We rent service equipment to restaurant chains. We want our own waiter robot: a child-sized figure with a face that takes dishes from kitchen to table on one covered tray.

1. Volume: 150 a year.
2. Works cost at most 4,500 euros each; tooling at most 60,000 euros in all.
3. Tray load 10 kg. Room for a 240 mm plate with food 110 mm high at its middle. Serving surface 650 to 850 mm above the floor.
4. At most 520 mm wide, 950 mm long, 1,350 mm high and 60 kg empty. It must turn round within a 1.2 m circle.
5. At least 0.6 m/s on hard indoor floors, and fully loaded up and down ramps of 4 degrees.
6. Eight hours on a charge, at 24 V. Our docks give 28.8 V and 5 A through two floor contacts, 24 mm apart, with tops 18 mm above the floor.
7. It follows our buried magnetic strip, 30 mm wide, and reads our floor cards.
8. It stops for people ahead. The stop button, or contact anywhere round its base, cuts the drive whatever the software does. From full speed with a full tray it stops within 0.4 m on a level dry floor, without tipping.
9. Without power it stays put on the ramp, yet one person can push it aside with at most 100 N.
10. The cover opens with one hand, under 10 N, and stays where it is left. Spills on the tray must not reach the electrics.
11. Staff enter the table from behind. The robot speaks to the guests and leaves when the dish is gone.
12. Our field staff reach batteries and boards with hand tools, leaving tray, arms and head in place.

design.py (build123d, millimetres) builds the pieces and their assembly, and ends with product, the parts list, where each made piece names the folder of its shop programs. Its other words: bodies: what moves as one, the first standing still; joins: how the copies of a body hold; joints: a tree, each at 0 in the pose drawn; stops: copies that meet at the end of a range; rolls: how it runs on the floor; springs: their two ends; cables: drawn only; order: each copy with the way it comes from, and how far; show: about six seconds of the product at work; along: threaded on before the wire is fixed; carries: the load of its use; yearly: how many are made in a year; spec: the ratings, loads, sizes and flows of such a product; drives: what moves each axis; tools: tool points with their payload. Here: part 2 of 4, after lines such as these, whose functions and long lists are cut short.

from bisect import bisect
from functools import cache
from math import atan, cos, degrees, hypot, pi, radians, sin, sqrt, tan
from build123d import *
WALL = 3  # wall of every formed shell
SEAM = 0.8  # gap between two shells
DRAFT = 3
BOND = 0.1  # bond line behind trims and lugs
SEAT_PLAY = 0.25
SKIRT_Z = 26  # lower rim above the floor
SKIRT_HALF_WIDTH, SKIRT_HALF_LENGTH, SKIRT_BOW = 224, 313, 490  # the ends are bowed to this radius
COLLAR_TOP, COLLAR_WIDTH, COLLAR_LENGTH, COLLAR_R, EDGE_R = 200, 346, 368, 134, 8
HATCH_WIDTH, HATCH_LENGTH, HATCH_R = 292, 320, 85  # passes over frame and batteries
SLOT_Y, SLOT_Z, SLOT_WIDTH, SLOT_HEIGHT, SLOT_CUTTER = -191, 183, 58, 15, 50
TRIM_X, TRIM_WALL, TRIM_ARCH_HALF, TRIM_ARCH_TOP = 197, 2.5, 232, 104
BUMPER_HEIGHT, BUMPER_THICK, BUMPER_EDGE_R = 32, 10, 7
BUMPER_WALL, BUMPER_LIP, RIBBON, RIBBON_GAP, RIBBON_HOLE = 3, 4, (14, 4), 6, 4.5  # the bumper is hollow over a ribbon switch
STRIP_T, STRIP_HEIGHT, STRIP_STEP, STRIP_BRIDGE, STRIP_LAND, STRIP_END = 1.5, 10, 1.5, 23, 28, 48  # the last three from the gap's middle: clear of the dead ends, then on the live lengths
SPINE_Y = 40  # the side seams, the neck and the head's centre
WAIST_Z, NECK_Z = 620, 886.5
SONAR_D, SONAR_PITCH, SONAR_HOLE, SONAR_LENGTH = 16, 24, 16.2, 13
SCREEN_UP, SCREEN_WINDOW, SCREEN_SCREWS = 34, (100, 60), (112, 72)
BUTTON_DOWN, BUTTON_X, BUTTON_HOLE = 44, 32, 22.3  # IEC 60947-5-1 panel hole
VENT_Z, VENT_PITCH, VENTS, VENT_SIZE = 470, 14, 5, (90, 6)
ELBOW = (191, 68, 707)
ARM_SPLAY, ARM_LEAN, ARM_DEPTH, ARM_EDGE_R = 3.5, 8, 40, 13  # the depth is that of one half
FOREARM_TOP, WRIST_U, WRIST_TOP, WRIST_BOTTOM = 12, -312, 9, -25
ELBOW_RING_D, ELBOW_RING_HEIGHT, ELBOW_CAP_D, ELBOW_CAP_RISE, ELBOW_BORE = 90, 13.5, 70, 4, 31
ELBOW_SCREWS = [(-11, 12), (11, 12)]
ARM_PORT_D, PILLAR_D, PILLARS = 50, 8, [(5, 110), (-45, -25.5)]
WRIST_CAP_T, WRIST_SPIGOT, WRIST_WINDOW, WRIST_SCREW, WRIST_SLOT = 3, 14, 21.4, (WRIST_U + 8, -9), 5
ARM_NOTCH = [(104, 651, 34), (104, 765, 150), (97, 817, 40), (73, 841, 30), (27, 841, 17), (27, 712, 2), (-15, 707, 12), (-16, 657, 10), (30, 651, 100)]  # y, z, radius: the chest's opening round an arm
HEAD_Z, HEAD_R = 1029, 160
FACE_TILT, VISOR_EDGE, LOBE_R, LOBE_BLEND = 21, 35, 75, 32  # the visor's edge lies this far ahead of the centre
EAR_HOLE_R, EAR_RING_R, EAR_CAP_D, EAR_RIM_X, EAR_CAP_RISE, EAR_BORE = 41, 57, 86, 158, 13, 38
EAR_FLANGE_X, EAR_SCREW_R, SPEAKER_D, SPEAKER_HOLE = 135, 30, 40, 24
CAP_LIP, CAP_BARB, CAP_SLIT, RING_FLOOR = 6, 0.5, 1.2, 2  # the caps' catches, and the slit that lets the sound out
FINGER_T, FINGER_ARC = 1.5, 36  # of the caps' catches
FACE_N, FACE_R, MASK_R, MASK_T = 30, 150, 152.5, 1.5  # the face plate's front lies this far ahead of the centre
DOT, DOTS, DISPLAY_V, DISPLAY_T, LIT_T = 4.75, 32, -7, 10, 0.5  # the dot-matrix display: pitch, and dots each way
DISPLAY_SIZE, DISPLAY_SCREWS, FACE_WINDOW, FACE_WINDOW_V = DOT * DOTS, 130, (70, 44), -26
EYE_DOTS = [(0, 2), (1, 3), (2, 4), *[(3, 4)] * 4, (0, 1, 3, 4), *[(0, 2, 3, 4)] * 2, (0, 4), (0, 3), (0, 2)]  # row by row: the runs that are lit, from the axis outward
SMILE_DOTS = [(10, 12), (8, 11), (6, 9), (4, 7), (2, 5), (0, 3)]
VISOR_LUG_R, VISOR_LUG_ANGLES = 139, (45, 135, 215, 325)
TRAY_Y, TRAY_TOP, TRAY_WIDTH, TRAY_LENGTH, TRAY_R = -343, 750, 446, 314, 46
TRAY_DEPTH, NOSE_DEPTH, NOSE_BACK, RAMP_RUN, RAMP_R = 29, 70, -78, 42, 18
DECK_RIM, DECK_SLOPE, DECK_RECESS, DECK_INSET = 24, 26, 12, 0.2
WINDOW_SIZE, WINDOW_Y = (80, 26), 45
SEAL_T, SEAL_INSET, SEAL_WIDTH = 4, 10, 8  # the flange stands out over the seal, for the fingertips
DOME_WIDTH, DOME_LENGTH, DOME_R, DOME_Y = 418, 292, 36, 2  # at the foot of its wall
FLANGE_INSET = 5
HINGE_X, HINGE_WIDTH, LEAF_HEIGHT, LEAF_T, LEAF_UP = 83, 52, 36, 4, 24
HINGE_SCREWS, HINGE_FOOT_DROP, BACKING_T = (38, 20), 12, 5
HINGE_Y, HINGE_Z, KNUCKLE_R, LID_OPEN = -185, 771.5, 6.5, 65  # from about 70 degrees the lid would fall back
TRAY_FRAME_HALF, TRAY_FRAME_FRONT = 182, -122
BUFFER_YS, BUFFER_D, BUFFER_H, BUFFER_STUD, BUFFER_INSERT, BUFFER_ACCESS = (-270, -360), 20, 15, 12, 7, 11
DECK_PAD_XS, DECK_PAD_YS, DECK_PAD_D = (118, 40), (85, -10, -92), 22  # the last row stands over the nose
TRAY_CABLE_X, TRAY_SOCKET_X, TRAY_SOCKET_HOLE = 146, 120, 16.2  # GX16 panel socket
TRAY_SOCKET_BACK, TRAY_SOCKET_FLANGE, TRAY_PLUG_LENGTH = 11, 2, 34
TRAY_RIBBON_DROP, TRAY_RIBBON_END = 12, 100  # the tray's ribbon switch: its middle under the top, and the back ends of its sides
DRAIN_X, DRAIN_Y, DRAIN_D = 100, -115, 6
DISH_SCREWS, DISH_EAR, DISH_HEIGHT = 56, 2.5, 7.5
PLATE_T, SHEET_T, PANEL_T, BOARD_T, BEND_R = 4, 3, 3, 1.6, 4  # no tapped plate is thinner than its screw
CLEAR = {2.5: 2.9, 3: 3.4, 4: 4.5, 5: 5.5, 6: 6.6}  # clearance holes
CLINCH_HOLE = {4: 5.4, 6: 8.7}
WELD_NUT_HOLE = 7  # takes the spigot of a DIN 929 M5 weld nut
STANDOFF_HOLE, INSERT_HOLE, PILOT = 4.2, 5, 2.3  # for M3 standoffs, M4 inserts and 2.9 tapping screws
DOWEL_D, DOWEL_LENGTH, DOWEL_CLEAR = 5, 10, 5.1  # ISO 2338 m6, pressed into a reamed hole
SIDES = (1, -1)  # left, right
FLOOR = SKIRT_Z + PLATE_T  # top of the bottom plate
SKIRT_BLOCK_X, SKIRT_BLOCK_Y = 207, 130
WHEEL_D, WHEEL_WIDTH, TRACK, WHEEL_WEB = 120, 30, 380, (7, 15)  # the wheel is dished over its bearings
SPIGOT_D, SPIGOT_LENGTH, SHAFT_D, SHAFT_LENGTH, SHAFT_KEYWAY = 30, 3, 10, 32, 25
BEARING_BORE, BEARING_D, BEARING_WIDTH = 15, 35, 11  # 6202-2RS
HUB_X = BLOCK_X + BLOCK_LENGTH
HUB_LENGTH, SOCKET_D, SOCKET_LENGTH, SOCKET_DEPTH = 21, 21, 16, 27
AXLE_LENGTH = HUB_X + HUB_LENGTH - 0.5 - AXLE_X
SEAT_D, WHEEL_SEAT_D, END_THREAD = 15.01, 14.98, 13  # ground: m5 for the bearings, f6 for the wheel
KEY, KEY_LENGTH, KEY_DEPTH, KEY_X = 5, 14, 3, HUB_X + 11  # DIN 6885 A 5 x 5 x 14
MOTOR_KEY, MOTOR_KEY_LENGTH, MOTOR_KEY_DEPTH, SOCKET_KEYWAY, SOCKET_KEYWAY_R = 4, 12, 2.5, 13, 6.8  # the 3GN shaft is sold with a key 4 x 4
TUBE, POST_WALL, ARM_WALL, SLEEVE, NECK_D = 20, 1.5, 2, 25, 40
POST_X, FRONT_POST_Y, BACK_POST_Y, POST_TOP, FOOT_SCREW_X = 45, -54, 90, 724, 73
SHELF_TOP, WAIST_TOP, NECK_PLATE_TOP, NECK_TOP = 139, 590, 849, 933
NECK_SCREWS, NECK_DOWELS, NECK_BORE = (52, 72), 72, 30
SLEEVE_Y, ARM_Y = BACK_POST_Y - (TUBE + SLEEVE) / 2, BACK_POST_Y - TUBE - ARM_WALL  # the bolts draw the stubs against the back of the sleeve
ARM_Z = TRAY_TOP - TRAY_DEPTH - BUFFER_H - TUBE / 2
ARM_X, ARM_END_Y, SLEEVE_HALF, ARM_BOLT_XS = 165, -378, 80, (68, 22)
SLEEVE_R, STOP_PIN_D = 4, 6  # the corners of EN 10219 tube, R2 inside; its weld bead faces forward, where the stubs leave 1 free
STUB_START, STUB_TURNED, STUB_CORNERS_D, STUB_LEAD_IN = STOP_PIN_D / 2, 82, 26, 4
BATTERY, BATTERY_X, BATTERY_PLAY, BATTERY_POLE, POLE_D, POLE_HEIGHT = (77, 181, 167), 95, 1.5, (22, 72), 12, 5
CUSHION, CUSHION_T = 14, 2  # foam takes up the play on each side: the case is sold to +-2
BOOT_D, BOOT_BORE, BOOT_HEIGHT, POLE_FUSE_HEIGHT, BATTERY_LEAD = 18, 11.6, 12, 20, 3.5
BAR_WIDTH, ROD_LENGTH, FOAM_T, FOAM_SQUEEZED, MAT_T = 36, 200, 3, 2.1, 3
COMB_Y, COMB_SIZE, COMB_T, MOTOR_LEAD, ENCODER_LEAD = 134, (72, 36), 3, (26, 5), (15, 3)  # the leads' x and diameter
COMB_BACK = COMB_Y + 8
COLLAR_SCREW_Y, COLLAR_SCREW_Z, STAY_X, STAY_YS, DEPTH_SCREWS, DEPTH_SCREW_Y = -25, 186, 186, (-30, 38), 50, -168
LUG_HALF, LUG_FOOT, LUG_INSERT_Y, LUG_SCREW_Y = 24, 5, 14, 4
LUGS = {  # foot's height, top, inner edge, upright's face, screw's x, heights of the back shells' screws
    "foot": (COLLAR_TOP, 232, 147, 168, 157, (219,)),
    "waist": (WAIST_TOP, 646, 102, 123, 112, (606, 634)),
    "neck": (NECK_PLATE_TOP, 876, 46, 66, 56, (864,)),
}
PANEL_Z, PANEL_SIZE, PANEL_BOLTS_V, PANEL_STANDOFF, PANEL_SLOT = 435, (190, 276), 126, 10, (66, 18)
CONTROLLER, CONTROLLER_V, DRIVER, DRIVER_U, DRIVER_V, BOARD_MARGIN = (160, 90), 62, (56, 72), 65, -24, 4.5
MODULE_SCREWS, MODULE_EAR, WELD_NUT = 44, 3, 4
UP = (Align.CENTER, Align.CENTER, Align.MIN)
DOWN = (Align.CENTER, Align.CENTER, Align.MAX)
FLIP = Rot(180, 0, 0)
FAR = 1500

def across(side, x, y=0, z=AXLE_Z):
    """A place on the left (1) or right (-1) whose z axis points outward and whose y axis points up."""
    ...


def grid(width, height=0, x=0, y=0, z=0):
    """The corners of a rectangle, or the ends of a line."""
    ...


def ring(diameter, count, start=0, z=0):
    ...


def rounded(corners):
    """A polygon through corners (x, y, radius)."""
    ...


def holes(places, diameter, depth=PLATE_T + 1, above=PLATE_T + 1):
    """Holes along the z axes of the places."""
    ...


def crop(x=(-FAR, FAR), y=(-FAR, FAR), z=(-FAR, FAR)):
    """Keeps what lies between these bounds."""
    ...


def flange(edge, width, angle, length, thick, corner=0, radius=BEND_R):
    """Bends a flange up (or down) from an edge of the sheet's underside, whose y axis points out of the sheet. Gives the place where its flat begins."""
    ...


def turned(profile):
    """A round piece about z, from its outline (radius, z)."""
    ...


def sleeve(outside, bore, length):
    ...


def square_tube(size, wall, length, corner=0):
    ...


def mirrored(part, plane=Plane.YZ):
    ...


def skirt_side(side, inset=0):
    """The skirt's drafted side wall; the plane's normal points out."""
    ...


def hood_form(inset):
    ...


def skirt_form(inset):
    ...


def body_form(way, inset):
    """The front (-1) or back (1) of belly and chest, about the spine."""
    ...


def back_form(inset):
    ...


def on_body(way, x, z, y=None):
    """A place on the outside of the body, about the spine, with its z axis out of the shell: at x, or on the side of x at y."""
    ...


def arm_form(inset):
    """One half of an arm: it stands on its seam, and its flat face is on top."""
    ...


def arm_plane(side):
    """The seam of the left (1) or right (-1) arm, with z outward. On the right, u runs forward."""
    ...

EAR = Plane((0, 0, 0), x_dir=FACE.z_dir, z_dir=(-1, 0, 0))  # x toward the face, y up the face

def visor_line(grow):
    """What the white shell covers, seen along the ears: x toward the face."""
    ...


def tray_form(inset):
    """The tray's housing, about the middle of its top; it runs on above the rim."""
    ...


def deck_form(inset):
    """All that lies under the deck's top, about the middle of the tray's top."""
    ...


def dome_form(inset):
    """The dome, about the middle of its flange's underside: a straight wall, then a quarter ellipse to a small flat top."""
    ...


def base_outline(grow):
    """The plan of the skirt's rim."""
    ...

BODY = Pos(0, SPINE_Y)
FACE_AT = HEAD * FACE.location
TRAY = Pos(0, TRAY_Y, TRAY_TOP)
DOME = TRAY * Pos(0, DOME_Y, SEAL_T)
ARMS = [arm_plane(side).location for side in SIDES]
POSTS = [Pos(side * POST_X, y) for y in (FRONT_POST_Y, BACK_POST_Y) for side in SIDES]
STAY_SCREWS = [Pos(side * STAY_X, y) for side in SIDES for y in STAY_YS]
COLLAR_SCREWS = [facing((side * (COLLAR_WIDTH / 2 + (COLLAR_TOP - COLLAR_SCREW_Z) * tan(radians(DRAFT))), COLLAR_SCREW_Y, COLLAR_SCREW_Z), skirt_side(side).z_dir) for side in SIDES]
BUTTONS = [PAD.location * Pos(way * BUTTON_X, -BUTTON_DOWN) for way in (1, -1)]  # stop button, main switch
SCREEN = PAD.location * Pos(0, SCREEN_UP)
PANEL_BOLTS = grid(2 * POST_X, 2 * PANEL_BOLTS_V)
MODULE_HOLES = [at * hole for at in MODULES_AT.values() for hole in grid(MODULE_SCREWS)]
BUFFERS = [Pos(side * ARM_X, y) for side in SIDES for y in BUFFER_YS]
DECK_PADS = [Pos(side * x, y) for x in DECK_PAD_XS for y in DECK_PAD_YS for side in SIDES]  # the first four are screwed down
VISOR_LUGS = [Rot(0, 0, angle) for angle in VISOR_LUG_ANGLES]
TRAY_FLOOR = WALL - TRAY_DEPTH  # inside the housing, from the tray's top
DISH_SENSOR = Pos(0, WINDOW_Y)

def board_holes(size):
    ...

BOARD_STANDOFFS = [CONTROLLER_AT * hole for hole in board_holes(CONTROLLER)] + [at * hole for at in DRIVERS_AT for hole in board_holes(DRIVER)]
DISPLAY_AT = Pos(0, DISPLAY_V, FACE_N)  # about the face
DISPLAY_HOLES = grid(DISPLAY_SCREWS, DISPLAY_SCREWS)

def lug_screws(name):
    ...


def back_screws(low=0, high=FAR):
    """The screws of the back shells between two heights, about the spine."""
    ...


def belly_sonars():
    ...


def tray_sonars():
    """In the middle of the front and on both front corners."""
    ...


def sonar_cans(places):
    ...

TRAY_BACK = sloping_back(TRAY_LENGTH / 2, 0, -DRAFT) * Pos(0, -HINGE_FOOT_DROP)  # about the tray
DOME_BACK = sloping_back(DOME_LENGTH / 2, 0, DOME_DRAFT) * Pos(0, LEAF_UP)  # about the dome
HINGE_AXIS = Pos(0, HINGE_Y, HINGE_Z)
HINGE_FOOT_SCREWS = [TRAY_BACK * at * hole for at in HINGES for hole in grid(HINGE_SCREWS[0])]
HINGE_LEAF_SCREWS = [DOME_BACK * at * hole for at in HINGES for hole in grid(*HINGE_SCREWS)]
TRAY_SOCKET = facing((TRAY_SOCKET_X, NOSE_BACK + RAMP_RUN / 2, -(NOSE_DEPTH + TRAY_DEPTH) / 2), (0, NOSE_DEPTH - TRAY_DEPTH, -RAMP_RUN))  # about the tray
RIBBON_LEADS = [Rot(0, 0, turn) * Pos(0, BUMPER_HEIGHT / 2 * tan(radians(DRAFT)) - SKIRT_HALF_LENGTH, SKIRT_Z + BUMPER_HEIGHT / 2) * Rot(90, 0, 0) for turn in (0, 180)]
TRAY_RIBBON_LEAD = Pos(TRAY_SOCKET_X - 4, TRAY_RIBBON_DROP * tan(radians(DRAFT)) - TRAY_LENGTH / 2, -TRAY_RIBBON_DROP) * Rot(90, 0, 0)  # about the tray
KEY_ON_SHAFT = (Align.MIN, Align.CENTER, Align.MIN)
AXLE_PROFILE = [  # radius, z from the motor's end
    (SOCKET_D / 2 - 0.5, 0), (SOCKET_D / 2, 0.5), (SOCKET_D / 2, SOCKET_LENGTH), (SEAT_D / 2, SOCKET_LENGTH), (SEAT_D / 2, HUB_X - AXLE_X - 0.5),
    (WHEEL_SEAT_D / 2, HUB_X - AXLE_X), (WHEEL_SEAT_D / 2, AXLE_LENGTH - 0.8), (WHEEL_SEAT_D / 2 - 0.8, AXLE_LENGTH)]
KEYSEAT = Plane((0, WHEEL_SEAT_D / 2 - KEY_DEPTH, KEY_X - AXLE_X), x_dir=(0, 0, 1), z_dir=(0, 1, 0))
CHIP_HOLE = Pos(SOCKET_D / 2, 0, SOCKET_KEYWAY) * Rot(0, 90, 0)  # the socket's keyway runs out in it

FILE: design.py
@cache
def make_axle():
    """Its inner end is the coupling: a reamed and keyed socket, in which the motor's shaft is free to slide."""
    with BuildPart() as axle:
        add(turned([(0, 0), *AXLE_PROFILE, (0, AXLE_LENGTH)]))
        holes([FLIP], SHAFT_D, depth=SOCKET_DEPTH)
        holes([Pos(0, 0, AXLE_LENGTH)], 6, depth=END_THREAD)
        holes([CHIP_HOLE], MOTOR_KEY, depth=SOCKET_D / 2)
        Box(SOCKET_KEYWAY_R, MOTOR_KEY, SOCKET_KEYWAY, align=KEY_ON_SHAFT, mode=Mode.SUBTRACT)
        with BuildSketch(KEYSEAT):
            SlotOverall(KEY_LENGTH, KEY)
        extrude(amount=KEY, mode=Mode.SUBTRACT)
    return axle.part


@cache
def make_wheel_key():
    with BuildPart() as key:
        with BuildSketch(Plane((0, WHEEL_SEAT_D / 2 - KEY_DEPTH, 0), x_dir=(0, 0, 1), z_dir=(0, 1, 0))):
            SlotOverall(KEY_LENGTH - 0.1, KEY - 0.02)
        extrude(amount=KEY)
    return key.part


@cache
def make_wheel():
    """z = 0 is the end of the hub that bears on the bearing."""
    inner = TRACK / 2 - WHEEL_WIDTH / 2 - HUB_X
    outer, r = inner + WHEEL_WIDTH, WHEEL_D / 2
    with BuildPart() as wheel:
        with BuildSketch(Plane.XZ):
            add(rounded([(8, 0, 0), (10.6, 0, 0), (10.6, WHEEL_WEB[0], 2), (r - 16, WHEEL_WEB[0], 3), (r - 16, inner, 0), (r, inner, 5), (r, outer, 5), (r - 16, outer, 0),
                         (r - 16, WHEEL_WEB[1], 3), (16, WHEEL_WEB[1], 3), (16, HUB_LENGTH, 0), (BEARING_BORE / 2, HUB_LENGTH, 0), (BEARING_BORE / 2, 0.5, 0)]))
        revolve(axis=Axis.Z)
        Box(KEY, BEARING_BORE / 2 + 2.3, HUB_LENGTH, align=(Align.CENTER, Align.MIN, Align.MIN), mode=Mode.SUBTRACT)
        holes(ring(60, 5, 90), 16, above=outer)
    return wheel.part


# ======== Upright frame

def post_windows():
    with Locations(*POSTS):
        Rectangle(TUBE + 0.4, TUBE + 0.4, mode=Mode.SUBTRACT)


@cache
def make_front_post():
    return square_tube(TUBE, POST_WALL, POST_TOP - FLOOR - PLATE_T)


def cross_holes(heights):
    return [Pos(0, TUBE / 2, z) * Rot(-90, 0, 0) for z in heights]


BACK_POST_HOLES = [PANEL_Z + way * PANEL_BOLTS_V - FLOOR - PLATE_T for way in (-1, 1)]  # under the panel's weld nuts


@cache
def make_back_post():
    with BuildPart() as post:
        add(make_front_post())
        holes(cross_holes(BACK_POST_HOLES), WELD_NUT_HOLE)
    return post.part


@cache
def make_frame_foot():
    with BuildPart() as foot:
        with BuildSketch():
            RectangleRounded(2 * FOOT_SCREW_X + 22, TUBE + 10, 5)
        extrude(amount=PLATE_T)
        holes(grid(2 * FOOT_SCREW_X), CLINCH_HOLE[6])
        holes(grid(2 * POST_X), 6.5)  # they vent the posts for welding
    return foot.part


@cache
def make_battery_shelf():
    wing, lip = BATTERY[1] / 2 + BATTERY_PLAY - BEND_R, 50
    with BuildPart() as shelf:
        with BuildSketch():
            half = [(64, -72, 0), (64, -wing, 0), (142, -wing, 0), (STAY_X + 10, -50, 8), (STAY_X + 10, 60, 8), (142, wing, 0), (64, wing, 3), (64, BACK_POST_Y + 18, 5),
                    (COMB_SIZE[0] / 2, BACK_POST_Y + 18, 3), (COMB_SIZE[0] / 2, COMB_BACK, 2)]
            add(rounded([*half, *[(-x, y, r) for x, y, r in reversed(half)]]))
            post_windows()
            with Locations((0, 16)):
                RectangleRounded(56, 112, 10, mode=Mode.SUBTRACT)  # cable way
            with Locations(*grid(MOTOR_LEAD[0] + ENCODER_LEAD[0], y=COMB_BACK)):
                RectangleRounded(21, 28, 4, mode=Mode.SUBTRACT)  # under the comb's slots
        extrude(amount=PLATE_T)
        for side in SIDES:
            for turn in (0, 180):
                flange(Pos(side * (BATTERY_X + 6), 0) * Rot(0, 0, turn) * Pos(0, wing), lip, 90, 20, PLATE_T, corner=5)
        holes(grid(2 * POST_X), CLEAR[6])
        holes(STAY_SCREWS, 4)
    return shelf.part


@cache
def make_cable_comb():
    """Grips the motors' and encoders' leads where their free loops begin; they are pushed in from behind."""
    with BuildPart() as comb:
        with BuildSketch():
            RectangleRounded(*COMB_SIZE, 2, align=(Align.CENTER, Align.MAX))
            for x, d in (MOTOR_LEAD, ENCODER_LEAD):
                with Locations(*grid(2 * x, y=COMB_Y - COMB_BACK)):
                    Circle(0.475 * d, mode=Mode.SUBTRACT)
                    Rectangle(0.6 * d, COMB_SIZE[1], align=(Align.CENTER, Align.MIN), mode=Mode.SUBTRACT)
        extrude(amount=COMB_T)
    return comb.part


@cache
def make_waist_plate():
    reach = LUGS["waist"][4] + 10
    with BuildPart() as plate:
        with BuildSketch():
            half = [(POST_X + 16, FRONT_POST_Y - 16, 6), (reach, SPINE_Y - LUG_HALF, 10), (reach, SPINE_Y + LUG_HALF, 10), (POST_X + 16, BACK_POST_Y + 16, 6)]
            add(rounded([*half, *[(-x, y, r) for x, y, r in reversed(half)]]))
            post_windows()
            with Locations((0, 18)):
                RectangleRounded(120, 100, 16, mode=Mode.SUBTRACT)
        extrude(amount=PLATE_T)
        holes(lug_screws("waist"), 4)
    return plate.part


@cache
def make_shoulder_plate():
    with BuildPart() as plate:
        with BuildSketch():
            with Locations((0, (FRONT_POST_Y + BACK_POST_Y) / 2)):
                RectangleRounded(2 * POST_X + TUBE + 6, BACK_POST_Y - FRONT_POST_Y + TUBE + 6, 6)
        extrude(amount=PLATE_T)
        holes([BODY], NECK_BORE)
    return plate.part


SLEEVE_HOLES = [at * Pos(0, 0, (SLEEVE - TUBE) / 2) for at in cross_holes([SLEEVE_HALF + side * x for side in SIDES for x in ARM_BOLT_XS])]
STOP_PIN_HOLE = Pos(0, SLEEVE / 2, SLEEVE_HALF) * Rot(-90, 0, 0)  # both stubs are pushed home against this pin


@cache
def make_arm_sleeve():
    with BuildPart() as tube:
        add(square_tube(SLEEVE, ARM_WALL, 2 * SLEEVE_HALF, SLEEVE_R))
        holes(SLEEVE_HOLES, CLEAR[6])
        holes([STOP_PIN_HOLE], STOP_PIN_D, depth=SLEEVE)
    return tube.part


@cache
def make_neck_tube():
    return sleeve(NECK_D, NECK_D - 2 * ARM_WALL, NECK_TOP - POST_TOP - 2 * PLATE_T)


@cache
def make_neck_plate():
    with BuildPart() as plate:
        with BuildSketch():
            RectangleRounded(2 * LUGS["neck"][4] + 20, NECK_D + 20, 14)
        extrude(amount=PLATE_T)
        holes([Pos()], NECK_D + 0.4)
        holes([BODY.inverse() * at for at in lug_screws("neck")], 4)
    return plate.part


@cache
def make_neck_flange():
    with BuildPart() as plate:
        with BuildSketch():
            RectangleRounded(NECK_DOWELS + 20, NECK_SCREWS[1] + 16, 8)
        extrude(amount=PLATE_T)
        holes([Pos()], NECK_BORE)
        holes(grid(*NECK_SCREWS), 4)
        holes(grid(NECK_DOWELS), DOWEL_D)
    return plate.part


@cache
def make_left_skirt_stay():
    """Stands on the battery shelf, and carries the skirt's collar and the belly's foot. Its origin lies on the shelf, in the middle of the robot."""
    y, width, lean = (STAY_YS[0] + STAY_YS[1]) / 2, 90, radians(DRAFT)
    rise = COLLAR_TOP - WALL - SHELF_TOP
    wall = COLLAR_WIDTH / 2 + (COLLAR_TOP - SHELF_TOP - PLATE_T) * tan(lean) - WALL / cos(lean)
    heel = wall + BEND_R * tan((pi / 2 - lean) / 2)
    web = (rise - PLATE_T - (PLATE_T + 2 * BEND_R) * (1 - sin(lean))) / cos(lean)
    with BuildPart() as stay:
        with BuildSketch():
            add(rounded([(heel, y - width / 2, 0), (STAY_X + 10, y - width / 2, 5), (STAY_X + 10, y + width / 2, 5), (heel, y + width / 2, 0)]))
        extrude(amount=PLATE_T)
        up = flange(Pos(heel, y) * Rot(0, 0, 90), width, 90 - DRAFT, web, PLATE_T)
        flange(up * Pos(0, web), width, DRAFT - 90, 16, PLATE_T, corner=4)
        holes(STAY_SCREWS[:2], CLEAR[4])
        holes([Pos(0, 0, -SHELF_TOP) * COLLAR_SCREWS[0]], 4, depth=WALL + PLATE_T + 1)
        holes([Pos(0, 0, rise) * lug_screws("foot")[0]], 4)
    return stay.part


@cache
def make_right_skirt_stay():
    return mirrored(make_left_skirt_stay())


@cache
def make_battery():
    with BuildPart() as battery:
        with BuildSketch():
            RectangleRounded(*BATTERY[:2], 6)
        extrude(amount=BATTERY[2])
        fillet(battery.faces().sort_by(Axis.Z)[0].edges(), 1)
        with Locations(*grid(0, 2 * BATTERY_POLE[1], x=BATTERY_POLE[0], z=BATTERY[2])):
            Cylinder(POLE_D / 2, POLE_HEIGHT, align=UP)  # M5 terminals
    return battery.part


@cache
def make_battery_mat():
    with BuildPart() as mat:
        with BuildSketch():
            RectangleRounded(BATTERY[0] - 5, BATTERY[1] - 7, 5)
        extrude(amount=MAT_T)
    return mat.part


LEAD_Z = POLE_HEIGHT + BATTERY_LEAD / 2


@cache
def pole_cover(height):
    """Grips a pole and covers it; the lead leaves along +y. The ring lug and its M5 screw lie inside."""
    with BuildPart() as cover:
        Cylinder(BOOT_D / 2, height, align=UP)
        fillet(cover.edges().sort_by(Axis.Z)[-1], 2)
        with Locations(Pos(0, 0, LEAD_Z) * Rot(-90, 0, 0)):
            Cylinder(BATTERY_LEAD / 2 + 1, BOOT_D, align=UP)
            Cylinder(BATTERY_LEAD / 2, BOOT_D, align=UP, mode=Mode.SUBTRACT)
        Cylinder(BOOT_BORE / 2, BOOT_HEIGHT - 2, align=UP, mode=Mode.SUBTRACT)
    return cover.part


@cache
def make_battery_bar():
    half = BATTERY_X + BATTERY[0] / 2 + BATTERY_PLAY - BEND_R
    with BuildPart() as bar:
        Box(2 * half, BAR_WIDTH, SHEET_T, align=UP)
        for turn in (90, -90):
            flange(Rot(0, 0, turn) * Pos(0, half), BAR_WIDTH, -90, 16, SHEET_T, corner=5)
        holes(grid(2 * POST_X), CLEAR[6])
    return bar.part


@cache
def make_battery_pad():
    with BuildPart() as pad:
        with BuildSketch():
            RectangleRounded(BATTERY[0] - 12, BAR_WIDTH - 4, 3)
        extrude(amount=FOAM_T)
    return pad.part


@cache
def make_battery_cushion():
    with BuildPart() as cushion:
        with BuildSketch():
            RectangleRounded(CUSHION, CUSHION, 2)
        extrude(amount=CUSHION_T)
    return cushion.part


# ======== Electrics

@cache
def make_electronics_panel():
    with BuildPart() as panel:
        with BuildSketch():
            RectangleRounded(*PANEL_SIZE, 8)
            SlotOverall(*PANEL_SLOT, mode=Mode.SUBTRACT)
        extrude(amount=PANEL_T)
        holes(PANEL_BOLTS, CLEAR[5])
        holes(BOARD_STANDOFFS, STANDOFF_HOLE)
        holes(MODULE_HOLES, 3)
    return panel.part


def bare_board(size):
    with BuildPart() as board:
        with BuildSketch():
            Rectangle(*size)
        extrude(amount=BOARD_T)
        holes(board_holes(size), 3.2)
    return board.part


@cache
def make_controller_board():
    return bare_board(CONTROLLER)


@cache
def make_driver_board():
    return bare_board(DRIVER)


@cache
def panel_module(width, height):
    """A cased unit with two fixing ears and a row of terminals on top."""
    with BuildPart() as unit:
        Box(MODULE_SCREWS + 10, 12, MODULE_EAR, align=UP)
        with BuildSketch():
            RectangleRounded(MODULE_SCREWS - 10, width, 2)
        extrude(amount=height - 3)
        Box(MODULE_SCREWS - 16, width - 6, height, align=UP)
        holes(grid(MODULE_SCREWS), CLEAR[3])
    return unit.part


MODULE_SIZES = {"Voice module": (26, 12), "Radio module": (24, 12), "Fuse holder": (18, 20), "Charge diode": (18, 14), "Terminal block": (30, 16), "Contactor": (30, 28)}  # width, height


@cache
def make_screen():
    with BuildPart() as screen:
        with BuildSketch():
            RectangleRounded(SCREEN_SCREWS[0] + 12, SCREEN_SCREWS[1] + 12, 8)
        extrude(amount=9)
        chamfer(screen.faces().sort_by(Axis.Z)[-1].edges(), 2)
        with Locations((0, 0, 8)):
            Box(96, 55, 1, align=UP, mode=Mode.SUBTRACT)  # glass
        with BuildSketch():
            RectangleRounded(SCREEN_WINDOW[0] - 2, SCREEN_WINDOW[1] - 4, 4)
        extrude(amount=-18)
        holes([at * FLIP for at in grid(*SCREEN_SCREWS)], 3, depth=6.5)
    return screen.part


@cache
def make_stop_button():
    return turned([(0, -46), (9.5, -46), (9.5, -16), (11, -16), (11, 0), (15, 0), (15, 9), (9, 9), (9, 16), (20, 16), (20, 22), (16, 26), (0, 28)])


@cache
def make_main_switch():
    return turned([(0, -40), (9.5, -40), (9.5, -16), (11, -16), (11, 0), (13.5, 0), (13.5, 2), (12, 3), (9, 3), (9, 2), (8, 2), (8, 4), (0, 4.5)])


@cache
def make_sonar():
    """A sender and a receiver on one small board; their faces lie at z = 0."""
    with BuildPart() as sonar:
        with Locations(*grid(SONAR_PITCH)):
            Cylinder(SONAR_D / 2, SONAR_LENGTH, align=DOWN)
            Cylinder(SONAR_D / 2 - 1.5, 1.5, align=DOWN, mode=Mode.SUBTRACT)
        with Locations((0, 0, -SONAR_LENGTH)):
            Box(SONAR_PITCH + SONAR_D + 2, SONAR_D + 2, BOARD_T, align=DOWN)
            Box(20, 6, 7, align=DOWN)  # socket
    return sonar.part


@cache
def make_depth_sensor():
    """Hangs under the collar's ledge, about the middle of the slot's mouth."""
    back = DEPTH_SCREW_Y + COLLAR_LENGTH / 2
    top = COLLAR_TOP - WALL - SLOT_Z
    with BuildPart() as sensor:
        with Locations((0, back - 7, top)):
            Box(SLOT_WIDTH + 8, 30, top + SLOT_HEIGHT / 2, align=(Align.CENTER, Align.MIN, Align.MAX))
        with BuildSketch(Plane.XZ):
            RectangleRounded(SLOT_WIDTH - 2, SLOT_HEIGHT - 1, 1)
        extrude(amount=-back)
        holes(grid(DEPTH_SCREWS, y=back, z=top), 3, depth=8)
    return sensor.part


@cache
def make_dish_sensor():
    with BuildPart() as sensor:
        Box(44, 18, DISH_HEIGHT, align=UP)
        Box(DISH_SCREWS + 10, 10, DISH_EAR, align=UP)
        holes(grid(DISH_SCREWS), CLEAR[2.5])
    return sensor.part


@cache
def make_speaker():
    return turned([(0, -10), (11, -10), (11, 0), (SPEAKER_D / 2, 0), (SPEAKER_D / 2, 4), (SPEAKER_D / 2 - 2, 4), (6, 1), (0, 2.5)])


@cache
def make_tray_socket():
    """Nine poles; z = 0 is the panel's outer face."""
    return turned([(0, -TRAY_SOCKET_BACK), (6.5, -TRAY_SOCKET_BACK), (6.5, -8), (8, -8), (8, 0), (9.5, 0), (9.5, TRAY_SOCKET_FLANGE), (8, TRAY_SOCKET_FLANGE), (8, 8), (0, 8)])


@cache
def make_tray_plug():
    """Its ring screws onto the socket."""
    return turned([(8, TRAY_SOCKET_FLANGE + 1), (9.5, TRAY_SOCKET_FLANGE + 1), (9.5, 11), (7.5, 11), (7.5, TRAY_PLUG_LENGTH - 4), (4, TRAY_PLUG_LENGTH), (0, TRAY_PLUG_LENGTH), (0, 8), (8, 8)])


@cache
def make_neck_grommet():
    r = NECK_BORE / 2
    return turned([(r - 2.5, 2), (r + 2, 2), (r + 2, 0), (r, 0), (r, -PLATE_T), (r + 1, -PLATE_T), (r, -PLATE_T - 2), (r - 2.5, -PLATE_T - 2)])


@cache
def make_slot_grommet():
    with BuildPart() as edge:
        for grow, z, height in ((2, -2, 2), (0, 0, PANEL_T), (4, PANEL_T, 2)):
            with BuildSketch(Plane.XY.offset(z)):
                SlotOverall(PANEL_SLOT[0] + grow, PANEL_SLOT[1] + grow)
                SlotOverall(PANEL_SLOT[0] - 4, PANEL_SLOT[1] - 4, mode=Mode.SUBTRACT)
            extrude(amount=height)
    return edge.part


# ======== Skirt

def slot_outline():
    """The plan of the depth sensor's slot, as a disc cutter leaves it."""
    return Pos(0, SLOT_Y, SLOT_Z) * SlotOverall(SLOT_WIDTH + 3, SLOT_CUTTER)


def hatch_outline():
    return Pos(0, 0, COLLAR_TOP) * RectangleRounded(HATCH_WIDTH, HATCH_LENGTH, HATCH_R)


LEDGE_HOLES = {CLEAR[4]: [Pos(0, 0, COLLAR_TOP) * at for at in lug_screws("foot")], CLEAR[3]: grid(DEPTH_SCREWS, y=DEPTH_SCREW_Y, z=COLLAR_TOP)}


@cache
def make_skirt():
    slot, hatch = slot_outline(), hatch_outline()
    with BuildPart() as skirt:
        add(skirt_form(0))
        crop(z=(SKIRT_Z, FAR))
        add(skirt_form(WALL), mode=Mode.SUBTRACT)
        extrude(hatch, WALL + 1, both=True, mode=Mode.SUBTRACT)
        extrude(slot, SLOT_HEIGHT / 2, both=True, mode=Mode.SUBTRACT)
        holes(COLLAR_SCREWS, CLEAR[4])
        holes(RIBBON_LEADS, RIBBON_HOLE, depth=2 * WALL)
        for diameter, places in LEDGE_HOLES.items():
            holes(places, diameter)
    return skirt.part


TRIM_Z = SKIRT_Z + BUMPER_HEIGHT + 0.5


def trim_arch():
    """The opening under a trim."""
    rise = TRIM_ARCH_TOP - TRIM_Z
    radius = (TRIM_ARCH_HALF ** 2 + rise ** 2) / (2 * rise)
    return Plane.YZ * Pos(0, TRIM_ARCH_TOP - radius) * Circle(radius)


@cache
def make_left_trim():
    opening = trim_arch()
    with BuildPart() as trim:
        add(hood_form(-BOND - TRIM_WALL))
        crop(x=(TRIM_X, FAR), z=(TRIM_Z, FAR))
        add(hood_form(-BOND), mode=Mode.SUBTRACT)
        extrude(opening, FAR, both=True, mode=Mode.SUBTRACT)
    return trim.part


@cache
def make_right_trim():
    return mirrored(make_left_trim())


@cache
def bumper_room(grow=0, height=BUMPER_HEIGHT):
    """What the bumper goes round, from its underside up; a lower band lies about its middle."""
    with BuildPart() as room:
        for z in ((BUMPER_HEIGHT - height) / 2, (BUMPER_HEIGHT + height) / 2):
            with BuildSketch(Plane.XY.offset(z)):
                add(base_outline(grow + BOND - z * tan(radians(DRAFT))))
        loft(ruled=True)
    return room.part


@cache
def bumper_hollow():
    outline = base_outline(BUMPER_THICK - BUMPER_WALL)
    with BuildPart() as hollow:
        extrude(Pos(0, 0, BUMPER_LIP) * outline, BUMPER_HEIGHT - 2 * BUMPER_LIP)
        chamfer(hollow.edges().filter_by(Axis.Z, reverse=True), BUMPER_WALL)
    return hollow.part


@cache
def make_bumper():
    """The front half; the back half is the same piece. Its lips are bonded to the skirt; 25 N press its wall onto the ribbon switch."""
    with BuildPart() as bumper:
        extrude(base_outline(BUMPER_THICK), BUMPER_HEIGHT)
        fillet(bumper.edges().filter_by(Axis.Z, reverse=True), BUMPER_EDGE_R)
        add(bumper_room(), mode=Mode.SUBTRACT)
        add(bumper_hollow(), mode=Mode.SUBTRACT)
        crop(y=(-FAR, -SEAM / 2))
    return bumper.part


@cache
def make_bumper_switch():
    # A self-adhesive ribbon round one half of the skirt
    with BuildPart() as ribbon:
        add(bumper_room(RIBBON[1], RIBBON[0]))
        add(bumper_room(), mode=Mode.SUBTRACT)
        crop(y=(-FAR, -RIBBON_GAP / 2))
    return ribbon.part


@cache
def make_bumper_strip():
    """Bonded inside one end of a bumper, it reaches into the other bumper. Its joggled ends press on the live lengths of both ribbon switches."""
    wall = SKIRT_HALF_WIDTH + BUMPER_THICK - BUMPER_WALL - BOND
    face = [(wall - STRIP_STEP, -STRIP_END), (wall - STRIP_STEP, -STRIP_LAND), (wall, -STRIP_BRIDGE)]
    face = [*face, *[(x, -y) for x, y in reversed(face)]]
    with BuildPart() as strip:
        with BuildSketch(Plane.XY.offset((BUMPER_HEIGHT - STRIP_HEIGHT) / 2)):
            Polygon(*face, *[(x - STRIP_T, y) for x, y in reversed(face)], align=None)
        extrude(amount=STRIP_HEIGHT)
    return strip.part


@cache
def make_skirt_block():
    # Bonded inside the skirt's side, and screwed to the bottom plate
    with BuildPart() as block:
        with Locations((-7, 0)):
            Box(30, 30, 14, align=(Align.MIN, Align.CENTER, Align.MIN))
        split(bisect_by=Plane(Pos(-SKIRT_BLOCK_X, 0, -FLOOR) * skirt_side(1, WALL + BOND).location), keep=Keep.BOTTOM)
        holes([FLIP], INSERT_HOLE, depth=9)
    return block.part


# ======== Belly and chest, about the spine

def body_shell(way, low, high):
    """One half of the body's wall between two heights."""
    form = back_form if way > 0 and high > WAIST_Z else lambda inset: body_form(way, inset)
    add(form(0))
    crop(y=(SEAM / 2, FAR) if way > 0 else (-FAR, -SEAM / 2), z=(low, high))
    add(form(WALL), mode=Mode.SUBTRACT)


def arm_notch():
    return Plane.YZ * Pos(-SPINE_Y, 0) * rounded(ARM_NOTCH)


def vent_slots():
    with BuildSketch(Plane.XZ) as slots:
        with Locations((0, VENT_Z)), GridLocations(0, VENT_PITCH, 1, VENTS):
            SlotOverall(*VENT_SIZE)
    return slots.sketch


def screen_window():
    return Plane(SCREEN.position, x_dir=(1, 0, 0), z_dir=(0, 1, 0)) * RectangleRounded(*SCREEN_WINDOW, 4)


@cache
def make_belly_front():
    with BuildPart() as belly:
        body_shell(-1, COLLAR_TOP + SEAM, WAIST_Z - SEAM / 2)
        holes(sonar_cans(belly_sonars()), SONAR_HOLE, depth=8)
    return belly.part


@cache
def make_belly_back():
    with BuildPart() as belly:
        body_shell(1, COLLAR_TOP + SEAM, WAIST_Z - SEAM / 2)
        extrude(vent_slots(), FAR, both=True, mode=Mode.SUBTRACT)
        holes(back_screws(high=WAIST_Z), CLEAR[4])
    return belly.part


@cache
def make_chest_front():
    with BuildPart() as chest:
        body_shell(-1, WAIST_Z + SEAM / 2, NECK_Z)
        extrude(arm_notch(), FAR, both=True, mode=Mode.SUBTRACT)
    return chest.part


@cache
def make_chest_back():
    window = screen_window()
    with BuildPart() as chest:
        body_shell(1, WAIST_Z + SEAM / 2, NECK_Z)
        extrude(arm_notch(), FAR, both=True, mode=Mode.SUBTRACT)
        extrude(window, 10, both=True, mode=Mode.SUBTRACT)
        holes([SCREEN * at for at in grid(*SCREEN_SCREWS)], CLEAR[3])
        holes(BUTTONS, BUTTON_HOLE)
        holes(back_screws(low=WAIST_Z), CLEAR[4])
    return chest.part


@cache
def seam_lug(name):
    # Bonded into the front shell at the left seam and screwed to the frame; the back shell is screwed to it
    foot, top, inner, upright, _, heights = LUGS[name]
    pads = []
    for way in (-1, 1):
        with BuildPart() as pad:
            add(body_form(way, WALL + BOND))
            crop(x=(upright, FAR), y=sorted((way, way * LUG_HALF)), z=(foot, top))
        pads.append(pad.part)
    with BuildPart() as lug:
        with BuildSketch(Plane.XZ):
            Polygon((inner, foot), (upright + 4, foot), (upright + 4, top), (upright, top), (upright, foot + LUG_FOOT), (inner, foot + LUG_FOOT), align=None)
        extrude(amount=LUG_HALF, both=True)
        add(pads)
        holes([Pos(0, -SPINE_Y, foot) * lug_screws(name)[0]], CLEAR[4], above=LUG_FOOT)
        holes([on_body(1, 1, z, LUG_INSERT_Y) for z in heights], INSERT_HOLE, depth=WALL + 9)
    return lug.part


def make_left_foot_lug():
    return seam_lug("foot")


def make_right_foot_lug():
    return mirrored(seam_lug("foot"))


def make_left_waist_lug():
    return seam_lug("waist")


def make_right_waist_lug():
    return mirrored(seam_lug("waist"))


def make_left_neck_lug():
    return seam_lug("neck")


def make_right_neck_lug():
    return mirrored(seam_lug("neck"))


@cache
def make_waist_lap():
    # Bonded behind the seam between the belly's and the chest's front
    with BuildPart() as lap:
        add(body_form(-1, WALL + BOND))
        crop(x=(-45, 45), y=(-FAR, -50), z=(WAIST_Z - 15, WAIST_Z + 15))
        add(body_form(-1, 2 * WALL), mode=Mode.SUBTRACT)
    return lap.part


# ======== Arms

def elbow_seat(side):
    """The inner face of the elbow plate, where the stub ends."""
    return arm_plane(side).offset(ARM_DEPTH - WALL - PLATE_T)


STUB_HOLES = [Rot(0, 0, -90) * at for at in cross_holes([x - STUB_START for x in ARM_BOLT_XS])]


STUB_PROFILE = [(STUB_CORNERS_D / 2 - STUB_LEAD_IN, 0), (STUB_CORNERS_D / 2, STUB_LEAD_IN), (STUB_CORNERS_D / 2, STUB_TURNED), (STUB_CORNERS_D / 2 + 2, STUB_TURNED + 2)]  # radius, z


@cache
def arm_stub(side):
    # Square bar, its corners turned off where it slides into the frame's sleeve; its outer end is sawn to the lean of the arm
    with BuildPart() as stub:
        Box(TUBE, TUBE, ELBOW[0], align=UP)
        add(turned([(0, 0), *STUB_PROFILE, (STUB_PROFILE[-1][0], ELBOW[0]), (0, ELBOW[0])]), mode=Mode.INTERSECT)
        split(bisect_by=Plane(across(side, STUB_START, ARM_Y, ARM_Z).inverse() * elbow_seat(side).location), keep=Keep.BOTTOM)
        holes(STUB_HOLES, 6, depth=TUBE + 1)
    return stub.part


def make_left_arm_stub():
    return arm_stub(1)


def make_right_arm_stub():
    return arm_stub(-1)


FOREARM_Y = ARM_Y - TUBE / 2
FOREARM_HOLES = cross_holes([FOREARM_Y - y for y in BUFFER_YS])
FOREARM_ACCESS = [at * Pos(0, 0, -TUBE) * FLIP for at in FOREARM_HOLES]  # the buffers' screws clamp the top wall only


@cache
def make_forearm_tube():
    with BuildPart() as tube:
        add(square_tube(TUBE, ARM_WALL, FOREARM_Y - ARM_END_Y))
        holes(FOREARM_HOLES, CLEAR[6])
        holes(FOREARM_ACCESS, BUFFER_ACCESS)
    return tube.part


@cache
def make_tube_plug():
    with BuildPart() as plug:
        Box(TUBE, TUBE, 3, align=UP)
        Box(TUBE - 2 * ARM_WALL, TUBE - 2 * ARM_WALL, 10, align=DOWN)  # its oversize ribs are drawn pressed flat
    return plug.part


@cache
def make_elbow_plate():
    with BuildPart() as plate:
        with BuildSketch():
            with Locations((0, -4)):
                RectangleRounded(38, 48, 6)
        extrude(amount=PLATE_T)
        holes([Pos(*at) for at in ELBOW_SCREWS], 4)
    return plate.part


@cache
def arm_half():
    with BuildPart() as half:
        add(arm_form(0))
        crop(x=(WRIST_U, FAR), z=(SEAM / 4, FAR))
        add(arm_form(WALL), mode=Mode.SUBTRACT)
    return half.part


OUTER_ARM_HOLES = [Pos(*at, ARM_DEPTH) for at in ELBOW_SCREWS]
INNER_ARM_HOLES = [Pos(*at, -ARM_DEPTH) * FLIP for at in (*PILLARS, WRIST_SCREW)]


@cache
def make_left_outer_arm():
    with BuildPart() as cover:
        add(arm_half())
        holes(OUTER_ARM_HOLES, CLEAR[4])
    return cover.part


@cache
def make_left_inner_arm():
    with BuildPart() as cover:
        add(mirrored(arm_half(), Plane.XY))
        holes([Pos(0, 0, -ARM_DEPTH)], ARM_PORT_D, above=ARM_EDGE_R)
        holes(INNER_ARM_HOLES, CLEAR[3])
    return cover.part


def make_right_outer_arm():
    return mirrored(make_left_outer_arm())


def make_right_inner_arm():
    return mirrored(make_left_inner_arm())


@cache
def make_arm_pillar():
    # Bonded into the outer half; the inner half is screwed to it
    length = 2 * (ARM_DEPTH - WALL)
    with BuildPart() as pillar:
        Cylinder(PILLAR_D / 2, length, align=UP)
        holes([FLIP], PILOT, depth=9)
    return pillar.part


@cache
def make_left_wrist_cap():
    """Closes the forearm's end round the tube. The tray's lead is laid into a slot from above, with its plugs on."""
    into_arm = ARMS[0].inverse()
    tube = into_arm * Pos(ARM_X, 0, ARM_Z)
    with BuildPart() as spigot:
        add(arm_form(WALL + BOND))
        crop(x=(WRIST_U - 1, WRIST_U + WRIST_SPIGOT), z=(0, FAR))
        mirror(about=Plane.XY)
        with Locations(tube):
            Box(WRIST_WINDOW, FAR, WRIST_WINDOW, align=UP, mode=Mode.SUBTRACT)  # open above the tube
    with BuildPart() as cap:
        add(arm_form(0))
        crop(x=(WRIST_U - WRIST_CAP_T, WRIST_U - BOND), z=(0, FAR))
        mirror(about=Plane.XY)
        add(spigot.part)
        with Locations(tube):
            Box(WRIST_WINDOW, FAR, WRIST_WINDOW, mode=Mode.SUBTRACT)
        with BuildSketch(Plane(into_arm * Pos(TRAY_CABLE_X, 0, ARM_Z) * Rot(90, 0, 0))):
            with Locations((0, -WRIST_SLOT / 2)):
                SlotOverall(2 * ARM_DEPTH, WRIST_SLOT, rotation=90, align=(Align.MIN, Align.CENTER))
        extrude(amount=FAR, mode=Mode.SUBTRACT)
        holes(INNER_ARM_HOLES[-1:], PILOT, depth=WALL + 8)
    return cap.part


def make_right_wrist_cap():
    return mirrored(make_left_wrist_cap())


def catch_lip(bore, seat):
    """The inside of a ring, from the cap's seat down: a lip that the cap's barbs catch under."""
    return [(bore + 0.6, seat), (bore, seat - 0.6), (bore, seat - CAP_LIP)]


ELBOW_SEAT = ELBOW_RING_HEIGHT - 2


@cache
def make_elbow_ring():
    r = ELBOW_RING_D / 2
    with BuildPart() as bezel:
        with BuildSketch(Plane.XZ):
            inside = [(ELBOW_CAP_D / 2 + 1, ELBOW_SEAT), *catch_lip(ELBOW_BORE, ELBOW_SEAT), (ELBOW_BORE + 1, ELBOW_SEAT - CAP_LIP), (ELBOW_BORE + 1, RING_FLOOR), (0, RING_FLOOR)]
            add(rounded([(0, 0, 0), (r, 0, 2), (r, ELBOW_RING_HEIGHT, 5), (ELBOW_CAP_D / 2 + 1, ELBOW_RING_HEIGHT, 1), *[(*p, 0) for p in inside]]))
        revolve(axis=Axis.Z)
        holes([Pos(*at) for at in ELBOW_SCREWS], CLEAR[4])
    return bezel.part


def snap_cap(diameter, rise, bore):
    """A shallow dome on three pads, each with a barbed finger; z = 0 is its seat. The barbs' backs slope, to take up tolerance and to let go."""
    r, wall = diameter / 2, 2
    ball = (r * r + rise * rise) / (2 * rise)
    back = bore - 0.2 - FINGER_T
    under = CAP_SLIT + rise - ball + sqrt(ball * ball - back ** 2) + 0.5
    with BuildPart() as cap:
        with BuildSketch(Plane.XZ):
            with BuildLine():
                RadiusArc((0, CAP_SLIT + rise), (r, CAP_SLIT), ball)
                Line((r, CAP_SLIT), (r, CAP_SLIT + wall))
                RadiusArc((0, CAP_SLIT + rise + wall), (r, CAP_SLIT + wall), ball)
                Line((0, CAP_SLIT + rise), (0, CAP_SLIT + rise + wall))
            make_face()
        revolve(axis=Axis.Z)
        for turn in (0, 120, 240):
            with BuildSketch(Plane.XZ.rotated((0, 0, turn))):
                Polygon((back, under), (back, -CAP_LIP - 3), (bore - 0.4, -CAP_LIP - 3), (bore + CAP_BARB, -CAP_LIP - CAP_BARB - 0.4), (bore + CAP_BARB, -CAP_LIP - CAP_BARB),
                        (bore - 0.2, 0.2 - CAP_LIP), (bore - 0.2, under), align=None)
                Polygon((bore + 1, 0), (r - 0.5, 0), (r - 0.5, CAP_SLIT + 1), (bore + 1, under - 0.5), align=None)
            revolve(axis=Axis.Z, revolution_arc=FINGER_ARC)
    return cap.part


@cache
def make_elbow_cap():
    return snap_cap(ELBOW_CAP_D, ELBOW_CAP_RISE, ELBOW_BORE)


# ======== Head

def ear_hole():
    return Plane.YZ * Circle(EAR_HOLE_R)


HEAD_FOOT = NECK_Z + SEAM - HEAD_Z

@cache
def make_left_head_shell():
    hole = ear_hole()
    with BuildPart() as shell:
        Sphere(HEAD_R, rotation=(0, 90, 0))
        Sphere(HEAD_R - WALL, rotation=(0, 90, 0), mode=Mode.SUBTRACT)
        crop(x=(SEAM / 4, FAR), z=(HEAD_FOOT, FAR))
        extrude(hole, FAR, mode=Mode.SUBTRACT)
        extrude(EAR * visor_line(-SEAM / 2), FAR, both=True, mode=Mode.INTERSECT)
    return shell.part


def make_right_head_shell():
    return mirrored(make_left_head_shell())


VISOR_SIDE = Plane((0, 0, 0), x_dir=(0, 0, 1), z_dir=(-1, 0, 0))


@cache
def make_visor():
    """z points out of the face."""
    with BuildPart() as visor:
        Sphere(HEAD_R, rotation=(0, 0, 90))
        Sphere(HEAD_R - WALL, rotation=(0, 0, 90), mode=Mode.SUBTRACT)
        extrude(VISOR_SIDE * visor_line(SEAM / 2), FAR, both=True, mode=Mode.SUBTRACT)
    return visor.part


@cache
def make_visor_lug():
    # Bonded into the visor, and screwed to the face plate from behind
    with BuildPart() as lug:
        Sphere(HEAD_R - WALL - BOND, rotation=(0, 0, 180))
        crop(x=(VISOR_LUG_R - 5, FAR), y=(-10, 10), z=(FACE_N + MASK_T, FACE_N + 20))
        holes([Pos(VISOR_LUG_R, 0, FACE_N + MASK_T) * FLIP], PILOT, depth=10)
    return lug.part


EAR_NUTS = [Plane((side * (EAR_FLANGE_X - SHEET_T), way * EAR_SCREW_R, 0), z_dir=(-side, 0, 0)).location for side in SIDES for way in (-1, 1)]  # about the face


@cache
def make_face_plate():
    """Carries the display, the visor and the ears, and is the head's bracket. Its origin is the head's centre."""
    back, tilt = FACE_N - SHEET_T, radians(FACE_TILT)
    half = EAR_FLANGE_X - SHEET_T - BEND_R
    chin = (NECK_TOP - HEAD_Z + BEND_R + SHEET_T - (back - BEND_R) * sin(tilt)) / cos(tilt)
    on_neck = FACE_AT.inverse() * Pos(0, SPINE_Y, NECK_TOP)
    with BuildPart() as plate:
        with BuildSketch(Plane.XY.offset(back)):
            Circle(FACE_R)
            with Locations((0, chin)):
                Rectangle(2 * half, FAR, align=(Align.CENTER, Align.MIN), mode=Mode.INTERSECT)
            with Locations((0, FACE_WINDOW_V)):
                RectangleRounded(*FACE_WINDOW, 6, mode=Mode.SUBTRACT)  # for the driver on the front neck screws, and then for the display's lead
        extrude(amount=SHEET_T)
        for turn in (90, -90):
            flange(Rot(0, 0, turn) * Pos(0, half, back), 84, -90, 46, SHEET_T, corner=16)
        flange(Pos(0, chin, back) * Rot(0, 0, 180), 100, -90 - FACE_TILT, 106, SHEET_T, corner=10)
        holes([Pos(side * EAR_FLANGE_X, 0, 0) * Rot(0, 90, 0) for side in SIDES], SPEAKER_HOLE)
        holes(EAR_NUTS, CLINCH_HOLE[4])
        holes([on_neck], NECK_BORE + 6)  # clears the grommet
        holes([on_neck * at for at in grid(*NECK_SCREWS)], CLEAR[4])
        holes([on_neck * at for at in grid(NECK_DOWELS)], DOWEL_CLEAR)
        holes([DISPLAY_AT * at for at in DISPLAY_HOLES], CLEAR[3])
        holes([at * Pos(VISOR_LUG_R, 0, back) for at in VISOR_LUGS], CLEAR[3])
    return plate.part


@cache
def make_face_mask():
    """Blacks out all that the visor would show round the display."""
    with BuildPart() as mask:
        with BuildSketch():
            Circle(MASK_R)
            with Locations(*grid(2 * (EAR_FLANGE_X + 19))):
                RectangleRounded(40, 2 * EAR_HOLE_R, 5, mode=Mode.SUBTRACT)  # for the speaker cups
            with Locations((0, DISPLAY_V)):
                RectangleRounded(DISPLAY_SIZE + 2, DISPLAY_SIZE + 2, 2, mode=Mode.SUBTRACT)
        extrude(amount=MASK_T)
        holes([at * Pos(VISOR_LUG_R, 0) for at in VISOR_LUGS], CLEAR[3])
    return mask.part


@cache
def make_face_display():
    with BuildPart() as display:
        Box(DISPLAY_SIZE, DISPLAY_SIZE, DISPLAY_T, align=UP)
        with Locations((0, FACE_WINDOW_V - DISPLAY_V)):
            Box(16, 6, SHEET_T + 2, align=DOWN)  # socket
        holes([at * FLIP for at in DISPLAY_HOLES], 3, depth=7)
    return display.part


def lit_dots(rows):
    # The dots that are lit on the display, drawn as a relief on its face
    with BuildPart() as figure:
        with BuildSketch():
            for row, runs in enumerate(rows):
                for start, end in zip(runs[::2], runs[1::2]):
                    with Locations(*grid((start + end) * DOT, y=-(row + 0.5) * DOT)):
                        Rectangle((end - start) * DOT, DOT)
        extrude(amount=LIT_T)
    return figure.part


@cache
def make_lit_eye():
    return lit_dots(EYE_DOTS)


@cache
def make_lit_smile():
    return lit_dots(SMILE_DOTS)


def on_ball(ball, radius):
    """A point of a ball about the head's centre, this far from the ears' axis."""
    return radius, sqrt(ball ** 2 - radius ** 2)


@cache
def make_ear_ring():
    """Bonded onto the head shell. z runs out from the head's centre."""
    ball, spigot = HEAD_R + BOND, EAR_HOLE_R - 0.2
    root, rim = on_ball(ball, spigot), on_ball(ball, EAR_RING_R)
    lip, crest = (EAR_RING_R, rim[1] + 1), (EAR_CAP_D / 2 + 1, EAR_RIM_X + 2)
    with BuildPart() as bezel:
        with BuildSketch(Plane.XZ):
            with BuildLine():
                Polyline(crest, (crest[0], EAR_RIM_X), *catch_lip(EAR_BORE, EAR_RIM_X), (spigot, EAR_RIM_X - CAP_LIP), root)
                RadiusArc(root, rim, ball)
                Line(rim, lip)
                RadiusArc(crest, lip, 15)
            make_face()
        revolve(axis=Axis.Z)
    return bezel.part


@cache
def make_speaker_cup():
    # Bonded into the head shell behind the ear, and screwed to the face plate
    ball, floor = HEAD_R - WALL - BOND, EAR_FLANGE_X + RING_FLOOR
    mouth, brim = on_ball(ball, EAR_HOLE_R), on_ball(ball, EAR_HOLE_R + 7)
    with BuildPart() as cup:
        with BuildSketch(Plane.XZ):
            with BuildLine():
                Polyline(mouth, (EAR_BORE + 1, mouth[1]), (EAR_BORE + 1, floor), (SPEAKER_HOLE / 2, floor), (SPEAKER_HOLE / 2, EAR_FLANGE_X), (EAR_HOLE_R, EAR_FLANGE_X),
                         (EAR_HOLE_R, brim[1] - 2), (brim[0], brim[1] - 2), brim)
                RadiusArc(mouth, brim, ball)
            make_face()
        revolve(axis=Axis.Z)
        holes(grid(2 * EAR_SCREW_R, z=EAR_FLANGE_X), CLEAR[4])
    return cup.part


@cache
def make_ear_cap():
    return snap_cap(EAR_CAP_D, EAR_CAP_RISE - CAP_SLIT - 2, EAR_BORE)


# ======== Tray and lid, about the middle of the tray's top

def tray_outline(inset):
    with BuildSketch() as plan:
        RectangleRounded(TRAY_WIDTH - 2 * inset, TRAY_LENGTH - 2 * inset, TRAY_R - inset)
    return plan.sketch


def window_outline(grow=0):
    with BuildSketch() as window:
        RectangleRounded(WINDOW_SIZE[0] + 2 * grow, WINDOW_SIZE[1] + 2 * grow, 4 + grow)
    return window.sketch


TRAY_BUFFERS = [Pos(0, -TRAY_Y) * at for at in BUFFERS]
TRAY_HOLES = {  # through the housing's floor, ramp and back wall
    CLEAR[6]: [Pos(0, 0, -TRAY_DEPTH) * at * FLIP for at in TRAY_BUFFERS],
    CLEAR[3]: [Pos(0, 0, -TRAY_DEPTH) * at * FLIP for at in DECK_PADS[:4]],
    TRAY_SOCKET_HOLE: [TRAY_SOCKET],
    DRAIN_D: [at * FLIP for at in grid(2 * DRAIN_X, y=DRAIN_Y, z=-NOSE_DEPTH)],
    CLEAR[4]: HINGE_FOOT_SCREWS,
}


@cache
def make_tray_housing():
    with BuildPart() as housing:
        add(tray_form(0))
        crop(z=(-FAR, -WALL - BOND))
        add(tray_form(WALL), mode=Mode.SUBTRACT)
        holes(sonar_cans(tray_sonars()), SONAR_HOLE, depth=SONAR_LENGTH)
        holes([TRAY_RIBBON_LEAD], RIBBON_HOLE, depth=2 * WALL)
        for diameter, places in TRAY_HOLES.items():
            holes(places, diameter)
    return housing.part


def tray_band(grow, height):
    """A band of the housing's drafted outside, about the middle of its ribbon switch."""
    with BuildPart() as band:
        for drop in (TRAY_RIBBON_DROP + height / 2, TRAY_RIBBON_DROP - height / 2):
            with BuildSketch(Plane.XY.offset(-drop)):
                add(tray_outline(drop * tan(radians(DRAFT)) - BOND - grow))
        loft(ruled=True)
    return band.part


@cache
def make_tray_switch():
    # A self-adhesive ribbon round the housing's front and sides; the hole for its lead lies behind it and is sealed with silicone
    with BuildPart() as ribbon:
        add(tray_band(RIBBON[1], RIBBON[0]))
        add(tray_band(0, RIBBON[0] + 2), mode=Mode.SUBTRACT)
        crop(y=(-FAR, TRAY_RIBBON_END))
    return ribbon.part


@cache
def make_tray_frame():
    # Lies on the housing's floor; its back edge turns up to take the hinges' screws
    lean = radians(DRAFT)
    back = TRAY_LENGTH / 2 + TRAY_FLOOR * tan(lean) - WALL / cos(lean) - (BEND_R + SHEET_T) * tan((pi / 2 - lean) / 2)
    with BuildPart() as frame:
        with BuildSketch():
            half = [(DECK_PAD_XS[0] + 22, TRAY_FRAME_FRONT, 10), (TRAY_FRAME_HALF, -40, 20), (TRAY_FRAME_HALF, 100, 20), (HINGE_X + 40, back, 0)]
            add(rounded([*half, *[(-x, y, r) for x, y, r in reversed(half)]]))
            with Locations((0, sum(DECK_PAD_YS[1:]) / 2)):
                RectangleRounded(180, 52, 14, mode=Mode.SUBTRACT)  # way to the sonars
        extrude(amount=SHEET_T)
        flange(Pos(0, back), 2 * HINGE_X + 64, 90 - DRAFT, 15.5, SHEET_T, corner=4)
        holes(TRAY_BUFFERS, CLEAR[6])
        holes(DECK_PADS[:4], CLEAR[3])
        holes([DISH_SENSOR * at for at in grid(DISH_SCREWS)], 2.5)
        holes([Pos(0, 0, -TRAY_FLOOR) * at for at in HINGE_FOOT_SCREWS], CLINCH_HOLE[4], depth=WALL + SHEET_T + 1)
    return frame.part


DECK_PAD_T = TRAY_DEPTH - DECK_RECESS - 2 * WALL - SHEET_T


@cache
def make_deck():
    """Its brim covers the housing's rim and is sealed onto it, so that spills run off outside."""
    with BuildPart() as deck:
        add(deck_form(0))
        extrude(tray_outline(DECK_INSET), FAR, both=True, mode=Mode.INTERSECT)
        add(deck_form(WALL), mode=Mode.SUBTRACT)
        extrude(DISH_SENSOR * window_outline(BOND), FAR, both=True, mode=Mode.SUBTRACT)
    return deck.part


@cache
def make_deck_pad():
    return sleeve(DECK_PAD_D, PILOT, DECK_PAD_T)


@cache
def make_dish_window():
    with BuildPart() as window:
        extrude(window_outline(), WALL)
    return window.part


@cache
def make_lid_seal():
    """The lid's soft rest. Nothing squeezes it: the dome keeps off dust and draughts, not water."""
    with BuildPart() as seal:
        extrude(tray_outline(SEAL_INSET), SEAL_T)
        extrude(tray_outline(SEAL_INSET + SEAL_WIDTH), SEAL_T, mode=Mode.SUBTRACT)
    return seal.part


@cache
def make_tray_buffer():
    with BuildPart() as buffer:
        Cylinder(BUFFER_D / 2, BUFFER_H, align=UP)
        Cylinder(3, BUFFER_H + BUFFER_STUD, align=UP)
        holes([FLIP], 6, depth=BUFFER_INSERT)
    return buffer.part


def dome_flange():
    return Pos(0, -DOME_Y) * tray_outline(FLANGE_INSET)


@cache
def make_dome():
    with BuildPart() as dome:
        add(dome_form(0))
        crop(z=(0, FAR))
        extrude(dome_flange(), WALL)
        add(dome_form(WALL), mode=Mode.SUBTRACT)
        holes(HINGE_LEAF_SCREWS, 5)
    return dome.part


LEAF = HINGE_AXIS.inverse() * DOME * DOME_BACK  # the moving leaf's seat, about the hinge's axis
FOOT = HINGE_AXIS.inverse() * TRAY * TRAY_BACK * Pos(0, 0, SEAT_PLAY)  # the fixed leaf's


def in_side_view(place, v, out):
    """y and z of a point that lies v up a seat and out from it."""
    point = (place * Pos(0, v, out)).position
    return point.Y, point.Z


@cache
def make_hinge_leaf():
    axis = LEAF.inverse().position
    with BuildPart() as leaf:
        with BuildSketch(Plane(LEAF)):
            RectangleRounded(HINGE_WIDTH, LEAF_HEIGHT, 3)
        extrude(amount=LEAF_T)
        with BuildSketch(Plane.YZ):
            Circle(KNUCKLE_R)
            Polygon(*[in_side_view(LEAF, axis.Y + way * KNUCKLE_R, out) for way, out in ((-1, 1), (-1, axis.Z), (1, axis.Z), (1, 1))], align=None)
        extrude(amount=13, both=True)
        with Locations(LEAF * Pos(0, 0, LEAF_T)):
            Box(12.2, 2 * LEAF_HEIGHT, LEAF_HEIGHT, align=UP, mode=Mode.SUBTRACT)
        Cylinder(2.5, 26, rotation=(0, 90, 0))  # the pin, tight in the fixed knuckle
        holes([LEAF * at for at in grid(*HINGE_SCREWS)], CLEAR[4])
    return leaf.part
